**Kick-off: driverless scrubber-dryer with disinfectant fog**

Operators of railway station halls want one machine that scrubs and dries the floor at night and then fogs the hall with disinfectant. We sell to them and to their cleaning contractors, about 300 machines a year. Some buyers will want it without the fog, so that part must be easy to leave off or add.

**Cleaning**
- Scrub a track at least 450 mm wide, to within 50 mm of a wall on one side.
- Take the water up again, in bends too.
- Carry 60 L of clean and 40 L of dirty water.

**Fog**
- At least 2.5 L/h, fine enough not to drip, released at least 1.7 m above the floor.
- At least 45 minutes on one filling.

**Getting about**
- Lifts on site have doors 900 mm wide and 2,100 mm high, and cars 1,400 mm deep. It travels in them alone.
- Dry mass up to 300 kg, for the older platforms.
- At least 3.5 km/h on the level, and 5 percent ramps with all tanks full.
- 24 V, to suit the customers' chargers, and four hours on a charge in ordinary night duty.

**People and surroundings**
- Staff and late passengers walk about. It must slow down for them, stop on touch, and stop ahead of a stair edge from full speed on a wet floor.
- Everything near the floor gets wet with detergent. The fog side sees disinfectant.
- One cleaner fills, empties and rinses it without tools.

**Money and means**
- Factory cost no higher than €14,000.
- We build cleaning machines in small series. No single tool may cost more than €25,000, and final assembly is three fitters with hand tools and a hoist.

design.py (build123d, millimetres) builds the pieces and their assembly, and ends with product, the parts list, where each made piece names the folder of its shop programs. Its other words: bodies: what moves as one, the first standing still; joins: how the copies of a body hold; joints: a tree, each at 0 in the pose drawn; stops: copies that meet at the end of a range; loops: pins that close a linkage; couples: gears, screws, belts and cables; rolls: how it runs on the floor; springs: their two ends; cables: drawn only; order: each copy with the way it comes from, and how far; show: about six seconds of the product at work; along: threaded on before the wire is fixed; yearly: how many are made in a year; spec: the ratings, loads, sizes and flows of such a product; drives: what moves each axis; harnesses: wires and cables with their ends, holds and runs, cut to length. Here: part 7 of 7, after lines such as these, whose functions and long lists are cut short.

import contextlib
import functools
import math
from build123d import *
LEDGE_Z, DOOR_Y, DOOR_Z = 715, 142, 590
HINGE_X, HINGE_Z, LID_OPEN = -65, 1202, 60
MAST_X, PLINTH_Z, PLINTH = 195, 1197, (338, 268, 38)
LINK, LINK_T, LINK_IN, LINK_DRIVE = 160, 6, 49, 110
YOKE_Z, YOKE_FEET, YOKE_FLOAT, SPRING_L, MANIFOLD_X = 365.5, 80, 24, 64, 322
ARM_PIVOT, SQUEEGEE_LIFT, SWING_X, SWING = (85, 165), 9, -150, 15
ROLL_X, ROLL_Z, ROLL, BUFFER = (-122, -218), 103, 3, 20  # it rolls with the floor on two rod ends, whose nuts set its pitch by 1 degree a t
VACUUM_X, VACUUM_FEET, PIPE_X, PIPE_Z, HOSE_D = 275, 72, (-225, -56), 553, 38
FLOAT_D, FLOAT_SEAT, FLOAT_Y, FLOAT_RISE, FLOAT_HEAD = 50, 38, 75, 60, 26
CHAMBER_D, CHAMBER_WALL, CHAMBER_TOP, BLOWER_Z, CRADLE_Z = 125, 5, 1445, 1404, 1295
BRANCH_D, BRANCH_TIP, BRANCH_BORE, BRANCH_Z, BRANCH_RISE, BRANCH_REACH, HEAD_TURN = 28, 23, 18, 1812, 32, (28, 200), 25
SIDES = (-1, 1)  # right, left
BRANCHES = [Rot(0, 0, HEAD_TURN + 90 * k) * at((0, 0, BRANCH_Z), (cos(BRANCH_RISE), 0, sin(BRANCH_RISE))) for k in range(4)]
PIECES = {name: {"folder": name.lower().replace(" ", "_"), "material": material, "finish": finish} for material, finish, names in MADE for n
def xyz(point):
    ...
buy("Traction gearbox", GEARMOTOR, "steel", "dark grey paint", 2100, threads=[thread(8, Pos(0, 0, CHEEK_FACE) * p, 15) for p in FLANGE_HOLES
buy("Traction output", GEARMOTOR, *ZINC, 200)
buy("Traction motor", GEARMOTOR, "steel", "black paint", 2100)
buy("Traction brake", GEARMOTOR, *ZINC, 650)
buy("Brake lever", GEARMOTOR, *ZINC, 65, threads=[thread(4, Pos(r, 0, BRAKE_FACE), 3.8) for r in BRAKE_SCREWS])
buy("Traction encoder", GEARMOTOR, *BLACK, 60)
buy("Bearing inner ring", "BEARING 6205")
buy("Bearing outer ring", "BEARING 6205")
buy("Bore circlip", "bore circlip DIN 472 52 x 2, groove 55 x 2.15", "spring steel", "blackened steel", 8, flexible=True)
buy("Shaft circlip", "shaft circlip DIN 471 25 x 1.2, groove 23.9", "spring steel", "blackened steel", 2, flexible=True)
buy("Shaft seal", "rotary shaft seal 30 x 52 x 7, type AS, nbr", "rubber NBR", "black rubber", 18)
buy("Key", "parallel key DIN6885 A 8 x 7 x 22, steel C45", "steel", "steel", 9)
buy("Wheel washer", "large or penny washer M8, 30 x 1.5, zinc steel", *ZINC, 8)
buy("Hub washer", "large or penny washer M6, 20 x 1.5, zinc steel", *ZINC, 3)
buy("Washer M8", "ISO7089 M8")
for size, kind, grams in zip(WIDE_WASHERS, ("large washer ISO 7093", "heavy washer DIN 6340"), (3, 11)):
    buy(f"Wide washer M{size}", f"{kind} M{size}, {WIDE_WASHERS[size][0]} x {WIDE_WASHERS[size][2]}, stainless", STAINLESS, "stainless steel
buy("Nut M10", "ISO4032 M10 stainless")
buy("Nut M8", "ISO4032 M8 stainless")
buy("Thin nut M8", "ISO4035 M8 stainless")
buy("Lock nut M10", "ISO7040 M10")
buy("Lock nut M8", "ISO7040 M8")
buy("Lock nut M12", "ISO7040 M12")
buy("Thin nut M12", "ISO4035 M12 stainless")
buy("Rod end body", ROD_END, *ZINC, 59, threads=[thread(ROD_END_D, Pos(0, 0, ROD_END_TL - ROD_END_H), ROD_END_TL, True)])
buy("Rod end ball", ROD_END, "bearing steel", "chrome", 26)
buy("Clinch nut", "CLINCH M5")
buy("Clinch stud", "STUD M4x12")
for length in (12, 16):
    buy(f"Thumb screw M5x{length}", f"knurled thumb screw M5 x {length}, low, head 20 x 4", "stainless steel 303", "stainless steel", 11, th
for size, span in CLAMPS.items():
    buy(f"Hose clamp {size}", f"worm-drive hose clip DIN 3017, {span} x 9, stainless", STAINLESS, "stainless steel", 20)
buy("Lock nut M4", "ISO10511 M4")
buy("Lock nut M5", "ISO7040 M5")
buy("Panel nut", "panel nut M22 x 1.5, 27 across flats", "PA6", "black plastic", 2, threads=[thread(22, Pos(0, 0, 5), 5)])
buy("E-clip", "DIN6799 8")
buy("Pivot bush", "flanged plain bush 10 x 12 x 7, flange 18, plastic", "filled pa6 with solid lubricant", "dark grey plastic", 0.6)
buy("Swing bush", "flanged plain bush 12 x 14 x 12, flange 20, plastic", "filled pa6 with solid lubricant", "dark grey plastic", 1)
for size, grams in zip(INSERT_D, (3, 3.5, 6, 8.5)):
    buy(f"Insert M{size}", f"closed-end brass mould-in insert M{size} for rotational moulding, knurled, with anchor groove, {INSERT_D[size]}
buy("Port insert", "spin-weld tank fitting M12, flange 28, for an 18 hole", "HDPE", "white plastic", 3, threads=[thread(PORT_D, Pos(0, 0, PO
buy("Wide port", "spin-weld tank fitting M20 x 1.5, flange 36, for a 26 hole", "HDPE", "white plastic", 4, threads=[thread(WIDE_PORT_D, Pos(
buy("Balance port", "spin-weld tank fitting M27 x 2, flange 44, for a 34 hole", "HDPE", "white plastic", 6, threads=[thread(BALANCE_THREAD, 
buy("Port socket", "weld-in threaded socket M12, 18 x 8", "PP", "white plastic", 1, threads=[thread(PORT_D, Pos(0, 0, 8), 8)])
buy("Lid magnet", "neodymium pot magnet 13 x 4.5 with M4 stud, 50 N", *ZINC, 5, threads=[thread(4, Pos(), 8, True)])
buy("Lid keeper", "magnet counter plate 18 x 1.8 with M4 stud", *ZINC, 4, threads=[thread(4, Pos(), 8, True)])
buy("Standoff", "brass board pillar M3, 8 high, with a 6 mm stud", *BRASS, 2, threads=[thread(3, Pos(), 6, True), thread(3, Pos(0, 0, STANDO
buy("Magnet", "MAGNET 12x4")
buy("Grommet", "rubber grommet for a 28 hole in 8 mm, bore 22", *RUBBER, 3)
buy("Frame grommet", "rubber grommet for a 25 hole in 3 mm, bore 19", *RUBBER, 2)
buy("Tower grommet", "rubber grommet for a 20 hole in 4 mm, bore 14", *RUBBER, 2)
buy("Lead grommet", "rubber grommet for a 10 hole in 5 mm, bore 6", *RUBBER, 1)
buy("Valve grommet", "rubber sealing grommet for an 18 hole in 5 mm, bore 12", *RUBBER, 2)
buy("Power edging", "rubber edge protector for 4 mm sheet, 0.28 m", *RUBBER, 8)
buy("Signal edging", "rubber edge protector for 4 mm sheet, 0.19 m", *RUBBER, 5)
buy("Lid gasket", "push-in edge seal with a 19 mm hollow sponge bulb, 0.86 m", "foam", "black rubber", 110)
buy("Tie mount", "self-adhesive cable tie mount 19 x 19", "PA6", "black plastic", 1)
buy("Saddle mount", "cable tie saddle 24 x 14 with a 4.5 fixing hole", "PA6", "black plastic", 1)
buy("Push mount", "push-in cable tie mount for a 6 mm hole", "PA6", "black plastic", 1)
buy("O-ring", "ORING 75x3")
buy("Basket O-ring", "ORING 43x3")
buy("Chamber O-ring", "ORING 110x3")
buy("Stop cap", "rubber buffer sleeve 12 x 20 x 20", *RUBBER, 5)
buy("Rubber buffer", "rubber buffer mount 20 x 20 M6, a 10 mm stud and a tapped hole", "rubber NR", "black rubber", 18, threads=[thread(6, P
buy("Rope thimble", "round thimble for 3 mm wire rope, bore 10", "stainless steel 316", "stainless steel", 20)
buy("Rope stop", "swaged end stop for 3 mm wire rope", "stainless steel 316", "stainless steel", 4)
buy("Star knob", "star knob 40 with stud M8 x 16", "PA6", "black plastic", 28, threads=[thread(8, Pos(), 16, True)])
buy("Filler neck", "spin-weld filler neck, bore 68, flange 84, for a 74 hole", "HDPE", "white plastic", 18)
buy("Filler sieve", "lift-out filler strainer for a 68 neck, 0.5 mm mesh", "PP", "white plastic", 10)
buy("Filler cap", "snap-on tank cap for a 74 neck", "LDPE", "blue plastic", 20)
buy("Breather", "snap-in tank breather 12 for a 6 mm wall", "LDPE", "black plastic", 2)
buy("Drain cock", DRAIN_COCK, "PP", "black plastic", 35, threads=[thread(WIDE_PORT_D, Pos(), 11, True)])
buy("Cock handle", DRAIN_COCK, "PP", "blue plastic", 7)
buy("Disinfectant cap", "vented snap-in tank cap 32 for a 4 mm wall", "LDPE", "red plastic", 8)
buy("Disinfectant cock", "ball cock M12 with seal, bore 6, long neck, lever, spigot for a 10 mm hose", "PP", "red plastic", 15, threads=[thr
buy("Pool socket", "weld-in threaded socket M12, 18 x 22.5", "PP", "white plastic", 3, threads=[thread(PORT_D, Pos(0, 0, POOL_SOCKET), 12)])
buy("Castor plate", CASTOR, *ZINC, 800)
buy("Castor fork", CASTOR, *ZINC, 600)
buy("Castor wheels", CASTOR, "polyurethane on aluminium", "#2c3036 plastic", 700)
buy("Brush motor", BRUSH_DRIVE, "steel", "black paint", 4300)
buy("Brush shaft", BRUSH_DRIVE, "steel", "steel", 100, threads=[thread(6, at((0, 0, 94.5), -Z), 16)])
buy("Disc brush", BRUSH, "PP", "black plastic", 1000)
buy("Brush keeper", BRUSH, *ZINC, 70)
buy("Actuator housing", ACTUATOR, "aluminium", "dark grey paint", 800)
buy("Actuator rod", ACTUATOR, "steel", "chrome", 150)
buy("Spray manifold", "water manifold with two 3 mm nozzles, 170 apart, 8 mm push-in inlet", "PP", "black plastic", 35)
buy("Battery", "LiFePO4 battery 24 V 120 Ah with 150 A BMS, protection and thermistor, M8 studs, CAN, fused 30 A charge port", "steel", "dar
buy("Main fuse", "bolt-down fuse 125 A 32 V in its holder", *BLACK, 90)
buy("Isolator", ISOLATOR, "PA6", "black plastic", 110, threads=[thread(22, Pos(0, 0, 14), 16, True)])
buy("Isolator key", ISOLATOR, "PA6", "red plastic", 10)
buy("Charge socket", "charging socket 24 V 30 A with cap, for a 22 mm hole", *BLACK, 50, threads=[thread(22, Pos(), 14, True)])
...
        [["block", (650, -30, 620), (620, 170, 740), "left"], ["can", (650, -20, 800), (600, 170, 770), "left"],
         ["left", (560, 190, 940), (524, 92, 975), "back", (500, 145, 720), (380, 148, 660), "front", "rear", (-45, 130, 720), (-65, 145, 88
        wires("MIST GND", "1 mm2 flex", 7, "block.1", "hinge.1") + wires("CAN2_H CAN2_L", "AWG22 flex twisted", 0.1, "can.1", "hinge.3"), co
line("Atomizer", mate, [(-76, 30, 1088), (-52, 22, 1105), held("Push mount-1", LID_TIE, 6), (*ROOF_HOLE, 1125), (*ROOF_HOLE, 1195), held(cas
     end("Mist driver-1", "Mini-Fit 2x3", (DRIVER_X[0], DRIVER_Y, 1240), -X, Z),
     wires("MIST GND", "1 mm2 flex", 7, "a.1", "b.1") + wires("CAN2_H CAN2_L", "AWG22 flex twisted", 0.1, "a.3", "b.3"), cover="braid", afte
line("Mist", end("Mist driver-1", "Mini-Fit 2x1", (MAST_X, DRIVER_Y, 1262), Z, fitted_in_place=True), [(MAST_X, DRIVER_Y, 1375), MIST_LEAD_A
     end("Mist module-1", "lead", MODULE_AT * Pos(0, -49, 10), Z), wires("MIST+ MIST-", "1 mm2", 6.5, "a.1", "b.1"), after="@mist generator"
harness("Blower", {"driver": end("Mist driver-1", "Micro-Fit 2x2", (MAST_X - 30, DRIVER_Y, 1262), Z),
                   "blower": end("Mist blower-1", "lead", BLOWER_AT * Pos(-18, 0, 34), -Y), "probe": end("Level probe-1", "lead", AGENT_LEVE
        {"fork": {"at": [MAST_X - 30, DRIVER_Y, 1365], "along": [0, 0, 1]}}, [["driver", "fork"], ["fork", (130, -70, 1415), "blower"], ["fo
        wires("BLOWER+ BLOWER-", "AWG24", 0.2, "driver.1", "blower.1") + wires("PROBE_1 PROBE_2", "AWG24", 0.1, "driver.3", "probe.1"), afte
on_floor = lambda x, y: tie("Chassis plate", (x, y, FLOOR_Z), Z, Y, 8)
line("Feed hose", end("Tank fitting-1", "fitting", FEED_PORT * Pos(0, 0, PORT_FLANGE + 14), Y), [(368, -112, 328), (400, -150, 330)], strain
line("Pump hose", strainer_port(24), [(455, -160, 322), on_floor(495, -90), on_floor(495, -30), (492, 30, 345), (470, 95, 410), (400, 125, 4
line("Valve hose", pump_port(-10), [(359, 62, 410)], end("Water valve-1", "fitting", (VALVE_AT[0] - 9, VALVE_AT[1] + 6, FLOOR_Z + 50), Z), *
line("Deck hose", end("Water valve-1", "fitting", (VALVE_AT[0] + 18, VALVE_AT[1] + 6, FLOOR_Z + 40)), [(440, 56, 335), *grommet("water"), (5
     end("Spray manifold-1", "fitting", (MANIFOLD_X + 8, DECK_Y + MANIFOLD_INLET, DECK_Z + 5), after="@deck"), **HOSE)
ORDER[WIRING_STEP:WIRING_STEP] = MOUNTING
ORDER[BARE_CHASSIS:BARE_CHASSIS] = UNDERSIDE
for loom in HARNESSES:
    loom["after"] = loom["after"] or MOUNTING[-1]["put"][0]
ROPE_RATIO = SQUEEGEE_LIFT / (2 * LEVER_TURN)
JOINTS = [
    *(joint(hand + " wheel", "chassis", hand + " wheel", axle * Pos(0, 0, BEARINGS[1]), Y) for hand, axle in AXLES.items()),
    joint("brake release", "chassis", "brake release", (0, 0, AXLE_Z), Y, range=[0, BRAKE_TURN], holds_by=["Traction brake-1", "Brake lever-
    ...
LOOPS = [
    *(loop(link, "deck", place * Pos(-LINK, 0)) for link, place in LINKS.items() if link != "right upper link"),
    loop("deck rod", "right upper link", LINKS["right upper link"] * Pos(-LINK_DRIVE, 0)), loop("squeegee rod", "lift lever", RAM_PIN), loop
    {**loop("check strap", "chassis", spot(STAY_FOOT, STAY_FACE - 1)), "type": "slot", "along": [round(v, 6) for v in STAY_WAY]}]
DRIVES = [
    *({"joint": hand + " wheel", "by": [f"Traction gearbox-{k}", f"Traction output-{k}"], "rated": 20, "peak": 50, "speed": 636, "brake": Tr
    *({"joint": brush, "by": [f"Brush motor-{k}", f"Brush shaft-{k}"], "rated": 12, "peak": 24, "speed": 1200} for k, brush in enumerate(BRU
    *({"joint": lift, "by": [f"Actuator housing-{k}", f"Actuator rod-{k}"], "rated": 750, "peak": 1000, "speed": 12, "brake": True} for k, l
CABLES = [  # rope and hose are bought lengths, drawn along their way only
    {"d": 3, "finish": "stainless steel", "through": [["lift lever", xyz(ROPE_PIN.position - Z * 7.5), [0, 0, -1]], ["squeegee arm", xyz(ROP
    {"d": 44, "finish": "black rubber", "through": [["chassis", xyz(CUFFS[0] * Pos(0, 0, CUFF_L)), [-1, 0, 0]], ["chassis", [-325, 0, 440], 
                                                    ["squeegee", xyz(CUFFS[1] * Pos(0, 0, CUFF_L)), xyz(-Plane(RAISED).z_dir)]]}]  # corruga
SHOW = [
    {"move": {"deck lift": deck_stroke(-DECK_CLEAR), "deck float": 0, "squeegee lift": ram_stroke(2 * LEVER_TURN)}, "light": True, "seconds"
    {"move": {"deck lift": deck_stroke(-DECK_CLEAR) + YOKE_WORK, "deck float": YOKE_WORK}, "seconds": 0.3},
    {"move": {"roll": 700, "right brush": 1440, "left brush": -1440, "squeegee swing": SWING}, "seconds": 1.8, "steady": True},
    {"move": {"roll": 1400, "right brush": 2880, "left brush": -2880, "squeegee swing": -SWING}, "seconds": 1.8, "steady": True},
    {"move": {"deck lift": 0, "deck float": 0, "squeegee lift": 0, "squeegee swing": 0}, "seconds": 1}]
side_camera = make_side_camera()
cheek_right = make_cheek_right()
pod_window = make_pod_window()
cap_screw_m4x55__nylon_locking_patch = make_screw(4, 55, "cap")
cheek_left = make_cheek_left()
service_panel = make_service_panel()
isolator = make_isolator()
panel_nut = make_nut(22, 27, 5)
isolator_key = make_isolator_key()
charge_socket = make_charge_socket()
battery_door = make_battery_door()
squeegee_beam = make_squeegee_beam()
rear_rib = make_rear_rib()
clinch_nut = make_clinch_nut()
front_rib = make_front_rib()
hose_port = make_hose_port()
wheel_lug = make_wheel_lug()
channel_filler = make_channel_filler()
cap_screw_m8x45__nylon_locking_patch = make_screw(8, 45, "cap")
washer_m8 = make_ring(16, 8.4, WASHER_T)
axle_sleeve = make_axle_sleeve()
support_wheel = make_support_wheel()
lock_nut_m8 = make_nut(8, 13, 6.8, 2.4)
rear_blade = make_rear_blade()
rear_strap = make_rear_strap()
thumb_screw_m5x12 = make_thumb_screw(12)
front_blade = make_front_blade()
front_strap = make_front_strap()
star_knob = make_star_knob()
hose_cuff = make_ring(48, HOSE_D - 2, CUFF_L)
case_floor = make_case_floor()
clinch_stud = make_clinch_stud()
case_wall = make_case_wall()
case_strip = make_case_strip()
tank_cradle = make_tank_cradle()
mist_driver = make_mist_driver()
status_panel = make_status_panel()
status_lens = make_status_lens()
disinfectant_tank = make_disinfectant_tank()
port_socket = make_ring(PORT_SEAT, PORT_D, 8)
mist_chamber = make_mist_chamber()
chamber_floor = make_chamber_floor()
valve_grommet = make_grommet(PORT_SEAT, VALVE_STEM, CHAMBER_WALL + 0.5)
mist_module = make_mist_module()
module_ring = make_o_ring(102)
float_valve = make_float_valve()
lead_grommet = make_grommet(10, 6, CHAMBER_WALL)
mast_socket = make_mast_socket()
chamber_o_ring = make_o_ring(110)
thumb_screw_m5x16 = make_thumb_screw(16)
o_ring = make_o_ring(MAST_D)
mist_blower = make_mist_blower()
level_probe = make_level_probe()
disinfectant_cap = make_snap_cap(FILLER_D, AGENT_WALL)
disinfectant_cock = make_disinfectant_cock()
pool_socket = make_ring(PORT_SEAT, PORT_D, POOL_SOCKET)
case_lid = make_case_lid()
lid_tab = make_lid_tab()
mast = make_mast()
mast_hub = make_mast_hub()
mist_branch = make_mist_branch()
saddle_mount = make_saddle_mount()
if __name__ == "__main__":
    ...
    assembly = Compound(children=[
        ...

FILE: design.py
        *[place * side_camera for place in PLACES["Side camera"]],  # Side camera
        *[place * cheek_right for place in PLACES["Cheek right"]],  # Cheek right
        *[place * pod_window for place in PLACES["Pod window"]],  # Pod window
        *[place * cap_screw_m4x55__nylon_locking_patch for place in PLACES["Cap screw M4x55, nylon locking patch"]],  # Cap screw M4x55, nylon locking patch
        *[place * cheek_left for place in PLACES["Cheek left"]],  # Cheek left
        *[place * service_panel for place in PLACES["Service panel"]],  # Service panel
        *[place * isolator for place in PLACES["Isolator"]],  # Isolator
        *[place * panel_nut for place in PLACES["Panel nut"]],  # Panel nut
        *[place * isolator_key for place in PLACES["Isolator key"]],  # Isolator key
        *[place * charge_socket for place in PLACES["Charge socket"]],  # Charge socket
        *[place * battery_door for place in PLACES["Battery door"]],  # Battery door
        *[place * squeegee_beam for place in PLACES["Squeegee beam"]],  # Squeegee beam
        *[place * rear_rib for place in PLACES["Rear rib"]],  # Rear rib
        *[place * clinch_nut for place in PLACES["Clinch nut"]],  # Clinch nut
        *[place * front_rib for place in PLACES["Front rib"]],  # Front rib
        *[place * hose_port for place in PLACES["Hose port"]],  # Hose port
        *[place * wheel_lug for place in PLACES["Wheel lug"]],  # Wheel lug
        *[place * channel_filler for place in PLACES["Channel filler"]],  # Channel filler
        *[place * cap_screw_m8x45__nylon_locking_patch for place in PLACES["Cap screw M8x45, nylon locking patch"]],  # Cap screw M8x45, nylon locking patch

        *[place * washer_m8 for place in PLACES["Washer M8"]],  # Washer M8
        *[place * axle_sleeve for place in PLACES["Axle sleeve"]],  # Axle sleeve
        *[place * support_wheel for place in PLACES["Support wheel"]],  # Support wheel
        *[place * lock_nut_m8 for place in PLACES["Lock nut M8"]],  # Lock nut M8
        *[place * rear_blade for place in PLACES["Rear blade"]],  # Rear blade
        *[place * rear_strap for place in PLACES["Rear strap"]],  # Rear strap
        *[place * thumb_screw_m5x12 for place in PLACES["Thumb screw M5x12"]],  # Thumb screw M5x12
        *[place * front_blade for place in PLACES["Front blade"]],  # Front blade
        *[place * front_strap for place in PLACES["Front strap"]],  # Front strap
        *[place * star_knob for place in PLACES["Star knob"]],  # Star knob
        *[place * hose_cuff for place in PLACES["Hose cuff"]],  # Hose cuff
        *[place * case_floor for place in PLACES["Case floor"]],  # Case floor
        *[place * clinch_stud for place in PLACES["Clinch stud"]],  # Clinch stud
        *[place * case_wall for place in PLACES["Case wall"]],  # Case wall
        *[place * case_strip for place in PLACES["Case strip"]],  # Case strip
        *[place * tank_cradle for place in PLACES["Tank cradle"]],  # Tank cradle
        *[place * mist_driver for place in PLACES["Mist driver"]],  # Mist driver
        *[place * status_panel for place in PLACES["Status panel"]],  # Status panel
        *[place * status_lens for place in PLACES["Status lens"]],  # Status lens
        *[place * disinfectant_tank for place in PLACES["Disinfectant tank"]],  # Disinfectant tank
        *[place * port_socket for place in PLACES["Port socket"]],  # Port socket
        *[place * mist_chamber for place in PLACES["Mist chamber"]],  # Mist chamber
        *[place * chamber_floor for place in PLACES["Chamber floor"]],  # Chamber floor
        *[place * valve_grommet for place in PLACES["Valve grommet"]],  # Valve grommet
        *[place * mist_module for place in PLACES["Mist module"]],  # Mist module
        *[place * module_ring for place in PLACES["Module ring"]],  # Module ring
        *[place * float_valve for place in PLACES["Float valve"]],  # Float valve
        *[place * lead_grommet for place in PLACES["Lead grommet"]],  # Lead grommet
        *[place * mast_socket for place in PLACES["Mast socket"]],  # Mast socket
        *[place * chamber_o_ring for place in PLACES["Chamber O-ring"]],  # Chamber O-ring
        *[place * thumb_screw_m5x16 for place in PLACES["Thumb screw M5x16"]],  # Thumb screw M5x16
        *[place * o_ring for place in PLACES["O-ring"]],  # O-ring
        *[place * mist_blower for place in PLACES["Mist blower"]],  # Mist blower
        *[place * level_probe for place in PLACES["Level probe"]],  # Level probe
        *[place * disinfectant_cap for place in PLACES["Disinfectant cap"]],  # Disinfectant cap
        *[place * disinfectant_cock for place in PLACES["Disinfectant cock"]],  # Disinfectant cock
        *[place * pool_socket for place in PLACES["Pool socket"]],  # Pool socket
        *[place * case_lid for place in PLACES["Case lid"]],  # Case lid
        *[place * lid_tab for place in PLACES["Lid tab"]],  # Lid tab
        *[place * mast for place in PLACES["Mast"]],  # Mast
        *[place * mast_hub for place in PLACES["Mast hub"]],  # Mast hub
        *[place * mist_branch for place in PLACES["Mist branch"]],  # Mist branch
        *[place * saddle_mount for place in PLACES["Saddle mount"]],  # Saddle mount
    ])

product = {
    "name": "Autonomous scrubber-dryer with disinfection atomizer",
    "yearly": 300,
    "pieces": PIECES, "bodies": BODIES, "joins": JOINS, "order": ORDER,
    "joints": JOINTS, "loops": LOOPS, "drives": DRIVES,
    "couples": [{"follows": "squeegee arm", "drive": "lift lever", "ratio": ROPE_RATIO, "cable": True}],  # only while the rope is taut: on the floor the squeegee floats
    "stops": [*({"joint": "squeegee swing", "at": s * SWING, "between": [f"Stop cap-{k}", "Squeegee arm-1"]} for k, s in enumerate(SIDES, 1)),
              *({"joint": "squeegee roll", "at": s * ROLL, "between": [ROLL_BUFFERS[k], f"Stop pin-{k + 1}"]} for k, s in enumerate(SIDES)),
              {"joint": "deck float", "at": 0, "between": ["Lift yoke-1", "Chassis plate-1"]}, {"joint": "deck float", "at": YOKE_FLOAT, "between": ["Stop sleeve-1", YOKE_POSTS[0]]},
              *({"joint": "float", "at": rise, "between": ["Float ball-1", "Float screen-1"]} for rise in (0, FLOAT_RISE)),
              {"joint": "lid", "at": 0, "between": ["Lid keeper-1", "Lid magnet-1"]}, {"joint": "lid", "at": LID_OPEN, "between": ["Check strap-1", STAY_PIN[0]]}],
    "springs": [{"copy": f"Load spring-{k}", "from": ["yoke", xyz(p * Pos(0, 0, LINK_T))], "to": ["chassis", xyz(p * Pos(0, 0, LINK_T + SPRING_L))]} for k, p in enumerate(YOKE_SCREWS, 1)],
    "rolls": {"along": [1, 0, 0], "wheels": [["right wheel", "Tyre-1"], ["left wheel", "Tyre-2"], ["castor wheels", "Castor wheels-1"]]},
    "harnesses": HARNESSES,
    "cables": CABLES,
    "show": SHOW,
    "spec": {
        "grams": 262000,
        "volts": 24, "run_hours": 4,
        "flows": [{"of": "air", "in": [MAST_X, 0, BLOWER_Z], "out": xyz(HEAD * p * Pos(0, 0, BRANCH_REACH[1] - 3)), "bore": BRANCH_BORE - 2} for p in BRANCHES]
        + [{"of": "air", "in": [PIPE_X[0] + 3, 0, PIPE_Z], "out": [VACUUM_X, 0, LEDGE_Z + 3], "open": {"float": 0}, "shut": {"float": FLOAT_RISE}, "bore": 6}]}}
